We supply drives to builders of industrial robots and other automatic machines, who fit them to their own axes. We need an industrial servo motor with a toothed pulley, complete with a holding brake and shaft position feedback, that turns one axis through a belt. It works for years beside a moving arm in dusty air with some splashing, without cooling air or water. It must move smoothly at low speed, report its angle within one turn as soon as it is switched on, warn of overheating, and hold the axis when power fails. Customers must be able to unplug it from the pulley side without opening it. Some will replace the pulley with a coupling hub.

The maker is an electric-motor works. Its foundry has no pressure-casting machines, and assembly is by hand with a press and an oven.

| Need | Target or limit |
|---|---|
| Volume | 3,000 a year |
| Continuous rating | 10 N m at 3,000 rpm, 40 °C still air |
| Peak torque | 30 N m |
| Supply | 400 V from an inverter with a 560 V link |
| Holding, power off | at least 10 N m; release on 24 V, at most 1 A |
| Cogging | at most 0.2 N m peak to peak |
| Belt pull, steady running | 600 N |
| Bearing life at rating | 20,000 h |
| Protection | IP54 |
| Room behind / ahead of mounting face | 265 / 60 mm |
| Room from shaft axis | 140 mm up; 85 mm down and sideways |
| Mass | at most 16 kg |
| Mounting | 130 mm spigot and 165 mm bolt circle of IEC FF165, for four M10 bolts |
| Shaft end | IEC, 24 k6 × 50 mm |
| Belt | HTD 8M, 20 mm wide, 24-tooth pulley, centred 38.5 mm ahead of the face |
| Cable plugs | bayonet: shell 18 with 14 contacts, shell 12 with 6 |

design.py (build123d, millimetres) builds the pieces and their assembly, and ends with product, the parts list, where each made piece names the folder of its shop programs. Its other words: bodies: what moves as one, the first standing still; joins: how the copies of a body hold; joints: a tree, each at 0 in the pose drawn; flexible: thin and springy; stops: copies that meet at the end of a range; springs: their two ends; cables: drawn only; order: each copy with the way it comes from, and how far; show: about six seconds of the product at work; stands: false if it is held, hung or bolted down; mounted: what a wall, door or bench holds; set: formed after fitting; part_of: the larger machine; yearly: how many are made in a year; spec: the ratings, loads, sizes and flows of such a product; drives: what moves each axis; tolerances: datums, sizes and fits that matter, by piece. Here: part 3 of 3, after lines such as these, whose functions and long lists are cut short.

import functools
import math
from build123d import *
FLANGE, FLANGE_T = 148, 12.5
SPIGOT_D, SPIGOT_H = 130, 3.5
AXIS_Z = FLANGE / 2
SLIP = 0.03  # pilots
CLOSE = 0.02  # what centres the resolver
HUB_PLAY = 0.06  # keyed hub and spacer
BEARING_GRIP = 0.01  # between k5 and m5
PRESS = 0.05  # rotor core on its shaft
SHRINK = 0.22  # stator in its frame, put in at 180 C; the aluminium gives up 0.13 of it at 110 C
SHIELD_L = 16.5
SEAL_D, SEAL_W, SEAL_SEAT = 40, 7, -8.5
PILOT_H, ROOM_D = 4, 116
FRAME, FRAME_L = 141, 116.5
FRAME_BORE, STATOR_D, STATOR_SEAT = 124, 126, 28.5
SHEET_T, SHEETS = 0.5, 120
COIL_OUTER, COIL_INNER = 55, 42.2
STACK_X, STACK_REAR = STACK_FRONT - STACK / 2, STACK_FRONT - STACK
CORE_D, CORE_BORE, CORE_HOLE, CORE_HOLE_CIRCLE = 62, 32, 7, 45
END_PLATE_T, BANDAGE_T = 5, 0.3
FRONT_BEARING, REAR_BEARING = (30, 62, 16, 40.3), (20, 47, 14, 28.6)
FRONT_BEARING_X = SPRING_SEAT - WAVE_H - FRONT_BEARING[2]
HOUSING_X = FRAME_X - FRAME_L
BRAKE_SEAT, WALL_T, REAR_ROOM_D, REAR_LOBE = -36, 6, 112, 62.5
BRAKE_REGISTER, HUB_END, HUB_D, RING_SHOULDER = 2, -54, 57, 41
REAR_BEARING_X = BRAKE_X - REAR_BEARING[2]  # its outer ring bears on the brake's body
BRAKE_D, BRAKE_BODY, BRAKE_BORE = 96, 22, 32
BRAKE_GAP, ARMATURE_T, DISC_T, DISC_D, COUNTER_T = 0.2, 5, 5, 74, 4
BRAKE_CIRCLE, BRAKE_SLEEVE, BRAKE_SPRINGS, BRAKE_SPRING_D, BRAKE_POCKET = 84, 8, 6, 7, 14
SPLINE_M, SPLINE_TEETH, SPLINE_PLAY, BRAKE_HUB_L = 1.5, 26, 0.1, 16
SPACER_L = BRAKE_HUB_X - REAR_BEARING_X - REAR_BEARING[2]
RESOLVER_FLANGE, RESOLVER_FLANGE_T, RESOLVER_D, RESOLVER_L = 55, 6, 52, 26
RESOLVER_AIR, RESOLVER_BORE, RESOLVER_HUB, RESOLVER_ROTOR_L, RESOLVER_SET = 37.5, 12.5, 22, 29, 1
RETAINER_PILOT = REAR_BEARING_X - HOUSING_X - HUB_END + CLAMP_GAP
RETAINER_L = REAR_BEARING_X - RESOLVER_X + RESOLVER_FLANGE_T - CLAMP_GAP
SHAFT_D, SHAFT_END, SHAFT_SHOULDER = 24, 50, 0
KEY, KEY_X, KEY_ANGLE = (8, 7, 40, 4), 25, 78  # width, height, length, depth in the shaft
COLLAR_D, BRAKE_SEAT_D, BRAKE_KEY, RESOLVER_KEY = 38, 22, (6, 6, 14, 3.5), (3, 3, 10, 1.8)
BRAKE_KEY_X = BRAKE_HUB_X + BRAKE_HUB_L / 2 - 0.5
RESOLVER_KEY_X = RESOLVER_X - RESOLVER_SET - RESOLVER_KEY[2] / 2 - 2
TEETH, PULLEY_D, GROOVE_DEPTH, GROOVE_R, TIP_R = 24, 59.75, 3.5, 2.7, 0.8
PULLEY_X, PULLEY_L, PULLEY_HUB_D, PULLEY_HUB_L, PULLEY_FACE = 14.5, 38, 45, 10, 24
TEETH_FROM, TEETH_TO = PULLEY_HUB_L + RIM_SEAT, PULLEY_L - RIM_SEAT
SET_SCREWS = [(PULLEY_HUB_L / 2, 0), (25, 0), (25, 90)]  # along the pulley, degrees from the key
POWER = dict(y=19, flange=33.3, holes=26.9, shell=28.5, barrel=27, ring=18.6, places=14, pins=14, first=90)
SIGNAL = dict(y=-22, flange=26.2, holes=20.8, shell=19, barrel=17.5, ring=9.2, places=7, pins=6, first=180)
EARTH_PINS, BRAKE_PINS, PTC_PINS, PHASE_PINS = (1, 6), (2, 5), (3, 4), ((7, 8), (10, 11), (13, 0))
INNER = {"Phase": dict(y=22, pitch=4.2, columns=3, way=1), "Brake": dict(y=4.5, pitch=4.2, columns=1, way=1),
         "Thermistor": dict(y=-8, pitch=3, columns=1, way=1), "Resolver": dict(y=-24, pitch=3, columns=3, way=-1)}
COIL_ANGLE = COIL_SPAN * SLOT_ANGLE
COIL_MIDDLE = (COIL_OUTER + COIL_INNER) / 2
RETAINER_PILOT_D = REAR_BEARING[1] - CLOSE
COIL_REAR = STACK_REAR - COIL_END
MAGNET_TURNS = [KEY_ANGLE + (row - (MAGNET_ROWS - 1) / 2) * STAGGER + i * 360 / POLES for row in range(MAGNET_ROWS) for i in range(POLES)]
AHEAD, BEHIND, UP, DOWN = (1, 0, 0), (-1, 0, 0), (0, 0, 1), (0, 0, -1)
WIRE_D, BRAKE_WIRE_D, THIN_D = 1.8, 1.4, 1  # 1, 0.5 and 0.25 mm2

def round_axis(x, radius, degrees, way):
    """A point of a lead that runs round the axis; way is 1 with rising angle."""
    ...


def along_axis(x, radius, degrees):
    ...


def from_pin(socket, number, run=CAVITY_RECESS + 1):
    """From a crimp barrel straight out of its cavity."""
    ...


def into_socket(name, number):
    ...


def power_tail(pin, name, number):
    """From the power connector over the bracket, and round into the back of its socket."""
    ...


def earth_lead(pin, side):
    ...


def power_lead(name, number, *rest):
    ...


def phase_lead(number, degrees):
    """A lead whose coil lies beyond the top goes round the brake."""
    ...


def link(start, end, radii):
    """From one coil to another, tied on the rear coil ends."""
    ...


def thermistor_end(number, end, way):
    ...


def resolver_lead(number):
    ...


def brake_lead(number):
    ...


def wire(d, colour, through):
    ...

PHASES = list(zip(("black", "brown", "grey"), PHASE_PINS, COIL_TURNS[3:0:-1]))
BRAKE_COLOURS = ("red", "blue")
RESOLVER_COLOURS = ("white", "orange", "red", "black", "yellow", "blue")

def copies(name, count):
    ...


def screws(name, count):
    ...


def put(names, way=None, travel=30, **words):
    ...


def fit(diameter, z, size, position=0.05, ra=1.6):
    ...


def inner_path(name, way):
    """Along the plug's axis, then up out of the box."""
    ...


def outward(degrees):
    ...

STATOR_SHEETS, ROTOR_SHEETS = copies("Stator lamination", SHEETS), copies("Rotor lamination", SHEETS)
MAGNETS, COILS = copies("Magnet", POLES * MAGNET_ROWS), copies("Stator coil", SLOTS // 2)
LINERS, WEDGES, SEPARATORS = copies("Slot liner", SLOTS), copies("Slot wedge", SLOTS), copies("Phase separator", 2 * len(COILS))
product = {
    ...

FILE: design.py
    # The inverter, the fuses of all supplies and the stop circuit are in the robot's cabinet; a stop cuts the phases and the 24 V, so the brake falls in.
    # Phases U, V, W: 400 V from the inverter's 560 V link, 8 A rated and 25 A peak; power connector pins 8 and 9, 11 and 12, 14 and 1, each with
    #   a lead of 1 mm2 and a pole of the phase plug; three coils in series, in star. Pins 10 and 13 are idle, and part the phases.
    # Earth: the leading pins 2 and 7, which screen the low-voltage pins from the phases; two leads of 1 mm2 in one terminal, on its own screw in the box.
    #   Bare seats and their screws carry it on to housing, frame and shield.
    # Brake: the cabinet's brake output, 24 V 0.8 A; power connector pins 3 and 6, brake plug.
    # Thermistors: the inverter's PTC input, 2.5 V 1 mA; power connector pins 4 and 5, thermistor plug; three in series.
    # Resolver: excitation 7 V 10 kHz 50 mA from the measuring board, sine and cosine back to it; signal connector pins 1 to 6, resolver plug.
    # Leads and links are sleeved, and laced to the coil ends; sleeves and lacing cord aren't drawn
    "cables": [
        # From the connectors to their sockets
        *[wire(WIRE_D, colour, power_tail(pin, "Phase", 2 * i + row)) for i, (colour, pins, _) in enumerate(PHASES) for row, pin in enumerate(pins)],
        *[wire(WIRE_D, "green", earth_lead(pin, side)) for pin, side in zip(EARTH_PINS, (-1, 1))],
        *[wire(BRAKE_WIRE_D, colour, power_tail(pin, "Brake", 1 - i)) for i, (colour, pin) in enumerate(zip(BRAKE_COLOURS, BRAKE_PINS))],
        *[wire(THIN_D, "white", power_tail(pin, "Thermistor", 1 - i)) for i, pin in enumerate(PTC_PINS)],
        *[wire(THIN_D, colour, [*from_pin(SIGNAL, i), *into_socket("Resolver", i)]) for i, colour in enumerate(RESOLVER_COLOURS)],
        # From the plugs into the motor
        *[wire(WIRE_D, colour, phase_lead(2 * i + row, start)) for i, (colour, _, start) in enumerate(PHASES) for row in range(2)],
        *[wire(BRAKE_WIRE_D, colour, brake_lead(1 - i)) for i, colour in enumerate(BRAKE_COLOURS)],
        wire(THIN_D, "white", power_lead("Thermistor", 1, round_axis(COIL_REAR - 12, COIL_OUTER - 2, 120, 1), along_axis(COIL_REAR - 7, COIL_MIDDLE, 131), thermistor_end(2, 1, -1))),
        wire(THIN_D, "white", power_lead("Thermistor", 0, round_axis(COIL_REAR - 12, COIL_OUTER - 2, 45, -1), along_axis(COIL_REAR - 7, COIL_MIDDLE, 29), thermistor_end(0, -1, 1))),
        *[wire(THIN_D, colour, resolver_lead(i)) for i, colour in enumerate(RESOLVER_COLOURS)],
        # On the coil ends
        *[{"d": WIRE_D, "finish": "copper", "through": link(start + turn + COIL_ANGLE, start + turn + 120, (COIL_INNER, COIL_OUTER))} for _, _, start in PHASES for turn in (0, 120)],
        *[{"d": WIRE_D, "finish": "copper", "through": link(start + 240 + COIL_ANGLE, start + 280 + COIL_ANGLE, (COIL_INNER, COIL_INNER))} for _, _, start in PHASES[1:]],
        *[wire(THIN_D, "white", [thermistor_end(i, 1, 1), thermistor_end(i + 1, -1, 1)]) for i in range(2)],
    ],
    "order": [
        {"group": "stator", "steps": [
            put(STATOR_SHEETS[0]),
            *[put(sheet, BEHIND, 5) for sheet in STATOR_SHEETS[1:]],
            put(LINERS, BEHIND, 70),
            put(WEDGES, BEHIND, 70),
            put(COILS, in_place="wound"),
            put(SEPARATORS[:len(COILS)], AHEAD, 20),
            put(SEPARATORS[len(COILS):], BEHIND, 20),
            put(copies("Thermistor", 3), BEHIND, 10)]},
        {"group": "rotor", "steps": [
            put("Shaft-1"),
            put("Rotor end plate-1", BEHIND, 190),
            *[put(sheet, BEHIND, 180) for sheet in ROTOR_SHEETS],
            put("Rotor end plate-2", BEHIND, 120),
            *[put(magnet, outward(turn), 15) for magnet, turn in zip(MAGNETS, MAGNET_TURNS)],  # in a fixture that is set by the keyway
            put("Bandage-1", in_place="wound"),
            put(["Front bearing inner-1", "Front bearing outer-1"], AHEAD, 80),
            put("Brake key-1", outward(KEY_ANGLE), 15),
            put("Brake hub-1", BEHIND, 100),
            put("Spacer-1", BEHIND, 80)]},
        {"group": "front end", "steps": [put("Front shield-1"), put("Wave spring-1", BEHIND)]},
        {"group": "rear end", "steps": [
            put("Rear housing-1"),
            put(["Brake body-1", "Brake coil-1", *copies("Brake spring", BRAKE_SPRINGS), "Brake armature-1", "Brake disc-1", "Brake counter plate-1"], AHEAD, 50),
            put(screws("Brake screw", 3), BEHIND, 70)]},
        {"group": "rotor unit", "steps": [
            put("@rotor"),
            # The rotor stands in a fixture. 24 V on its plug release the brake, and the hub is turned into the free disc at the housing's open mouth
            put("@rear end", BEHIND, 100),
            put(["Rear bearing inner-1", "Rear bearing outer-1"], BEHIND, 60),
            put("Tab washer-1", BEHIND, 50),  # its tab is bent after the nut is tight
            put("Lock nut-1", BEHIND, 50),
            put("Bearing retainer-1", BEHIND, 50),
            put(screws("Retainer screw", 3), BEHIND, 50),
            put("Resolver key-1", path=[[3 * RESOLVER_KEY[1] * v for v in outward(KEY_ANGLE)], [-40, 0, 0]])]},
        {"group": "pulley", "steps": [put("Pulley-1"), put("Pulley rim-1", BEHIND, 20), put("Pulley rim-2", AHEAD, 10)]},
        put("Frame-1"),
        put("@stator", BEHIND, 110),  # into the hot frame, with its tongues in the keyway, up to the shoulder
        put("@front end", AHEAD),  # both joint faces of the frame get a film of flange sealant, which isn't drawn
        put(screws("Shield screw", 4), AHEAD, 35),
        # Centres in both ends of the shaft hold the rotor off the stator, until the front bearing is in its bore and the pilot in the frame
        put("@rotor unit", BEHIND, 190),
        put(screws("Housing screw", 4), BEHIND, 115),
        put(["Resolver rotor-1", "Resolver stator-1"], BEHIND, 40),
        put("End washer-1", BEHIND, 15),
        put(screws("End screw", 1), BEHIND, 20),
        put("Clamp ring-1", BEHIND, 35),
        # Before these are tight: with the brake released, direct current from U to V holds the rotor, and the resolver's stator is turned to the sine's null
        put(screws("Clamp screw", 3), BEHIND, 40),
        put("Cover gasket-1", BEHIND, 10),
        put("Rear cover-1", BEHIND, 10),
        put(screws("Cover screw", 4), BEHIND, 20),
        put("Box gasket-1", UP, 10),
        put("Terminal box-1", UP, 20),
        put(screws("Box screw", 4), UP, 55),
        put("Socket bracket-1", UP, 40),
        put(screws("Bracket screw", 2), UP, 50),
        put("Earth terminal-1", UP, 35),
        put("Earth washer-1", UP, 35),
        put("Earth screw-1", UP, 45),
        # Each connector comes with its leads and inner sockets, which pass through its hole first
        put(["Power connector shell-1", "Power connector insert-1", *copies("Power connector pin", POWER["pins"] - len(EARTH_PINS)),
             *copies("Power connector earth pin", len(EARTH_PINS))], AHEAD, 25),
        put(["Signal connector shell-1", "Signal connector insert-1", *copies("Signal connector pin", SIGNAL["pins"])], AHEAD, 25),
        put(screws("Connector screw", 8), AHEAD, 25),
        *[put(f"{name} socket-1", **inner_path(name, -1)) for name in INNER],
        *[put(f"{name} plug-1", **inner_path(name, 1)) for name in INNER],
        put("Lid gasket-1", UP, 10),
        put("Lid-1", UP, 10),
        put(screws("Lid screw", 4), UP, 20),
        put("Shaft seal-1", AHEAD, 60),
        put("Pulley key-1", outward(KEY_ANGLE), 15),
        put("@pulley", AHEAD, 40),
        *[put(screw, outward(KEY_ANGLE + angle), 25) for screw, (_, angle) in zip(screws("Set screw", 3), SET_SCREWS)],
        put(["Rating label-1", "Part label-1", "Connector label-1", "Heat label-1"], UP, 10),
        put("Heat label-2", outward(180), 10),
        put("Heat label-3", outward(0), 10),
    ],
    "show": [
        {"move": {"brake release": BRAKE_GAP}, "seconds": 0.4},
        {"move": {"shaft": 720}, "seconds": 2.4},
        {"move": {"shaft": 630}, "seconds": 0.7},
        {"move": {"shaft": 0}, "seconds": 2.1},
        {"move": {"brake release": 0}, "seconds": 0.4},
    ],
    "tolerances": {
        "Front shield": {"general": "ISO 2768-mK", "datums": [[0, FLANGE / 2 - 4, 0], [0, SPIGOT_D / 2, SPIGOT_H / 2]],
                         "features": [fit(SPIGOT_D, SPIGOT_H / 2, [-0.011, 0.014]),  # j6
                                      fit(FRONT_BEARING[1], FRONT_BEARING_X + 8, "H7"), fit(SEAL_D, SEAL_SEAT / 2, "H8"), fit(FRAME_BORE - SLIP, -SHIELD_L - 2, "h7")]},
        "Frame": {"general": "ISO 2768-mK", "datums": [[0, FRAME / 2 - 3, -FRAME_L], [0, STATOR_D / 2, -FRAME_L / 2]],
                  "features": [fit(STATOR_D, -FRAME_L / 2, "H7"), fit(FRAME_BORE, -PILOT_H, "H7")]},
        "Rear housing": {"general": "ISO 2768-mK", "datums": [[0, FRAME / 2 - 3, 0], [0, (STATOR_D - SLIP) / 2, PILOT_H / 2]],
                         "features": [fit(STATOR_D - SLIP, PILOT_H / 2, "h7"), fit(REAR_BEARING[1], REAR_BEARING_X - HOUSING_X + 7, "H7"),
                                      fit(BRAKE_D, BRAKE_SEAT - BRAKE_REGISTER / 2, "H8")]},
        "Stator lamination": {"general": "ISO 2768-fH", "features": [fit(STATOR_D + SHRINK, SHEET_T / 2, [-0.04, 0.07], 0.06)]},  # 0.14 to 0.29 tight
        "Rotor lamination": {"general": "ISO 2768-fH", "features": [fit(CORE_BORE, SHEET_T / 2, [-0.04, 0.03], 0.06)]},  # 0.01 to 0.1 tight
        "Rotor end plate": {"general": "ISO 2768-fH", "features": [fit(CORE_BORE, END_PLATE_T / 2, "JS6")]},
        "Brake hub": {"general": "ISO 2768-fH", "features": [fit(BRAKE_SEAT_D, BRAKE_HUB_L / 2, "H7")]},
        "Spacer": {"general": "ISO 2768-fH", "features": [fit(BRAKE_SEAT_D, SPACER_L / 2, "H9")]},
        "Bearing retainer": {"general": "ISO 2768-fH", "datums": [[0, RING_SHOULDER / 2 + 1, 0], [0, RETAINER_PILOT_D / 2, -RETAINER_PILOT / 2]],
                             "features": [fit(RETAINER_PILOT_D, -RETAINER_PILOT / 2, "js6", 0.02), fit(RESOLVER_FLANGE, 2 - RETAINER_L, "H7", 0.03)]},
        "Pulley": {"general": "ISO 2768-mK", "features": [fit(SHAFT_D, PULLEY_HUB_L, "H7")]},
        "Shaft": {"general": "ISO 2768-fH", "datums": [[0, COLLAR_D / 2 - 2, FRONT_BEARING_X], [0, (FRONT_BEARING[0] + BEARING_GRIP) / 2, FRONT_BEARING_X + 8]],
                  "features": [*[fit(d + BEARING_GRIP, x + width / 2, "js5", 0.02, 0.4) for (d, _, width, _), x in ((FRONT_BEARING, FRONT_BEARING_X), (REAR_BEARING, REAR_BEARING_X))],
                               fit(SHAFT_D, KEY_X, [0, 0.015], 0.04, 0.8),  # run-out to IEC 60072; k6, with its lower limit of +0.002 taken as 0
                               fit(CORE_BORE + PRESS, STACK_X, "js6", 0.03, 0.8), fit(BRAKE_SEAT_D - HUB_PLAY, BRAKE_KEY_X, "js7", 0.03, 0.8),
                               fit(RESOLVER_BORE - CLOSE, RESOLVER_KEY_X, "js6", 0.02, 0.8)]},
    },
    "spec": {
        "grams": 13000,
        "rpm": 3000,
        "volts": 400,
        "watts": 3100,
        "ip": 54,
        "mates": [["Front shield-1", "PCD 165"]],
        "loads": [{"on": "Pulley-1", "newtons": 600, "way": [0, 0, -1], "at": [PULLEY_X + TEETH_FROM + PULLEY_FACE / 2, 0, AXIS_Z + PULLEY_D / 2]},
                  {"joint": "shaft", "newton_metres": 30}],
    },
}
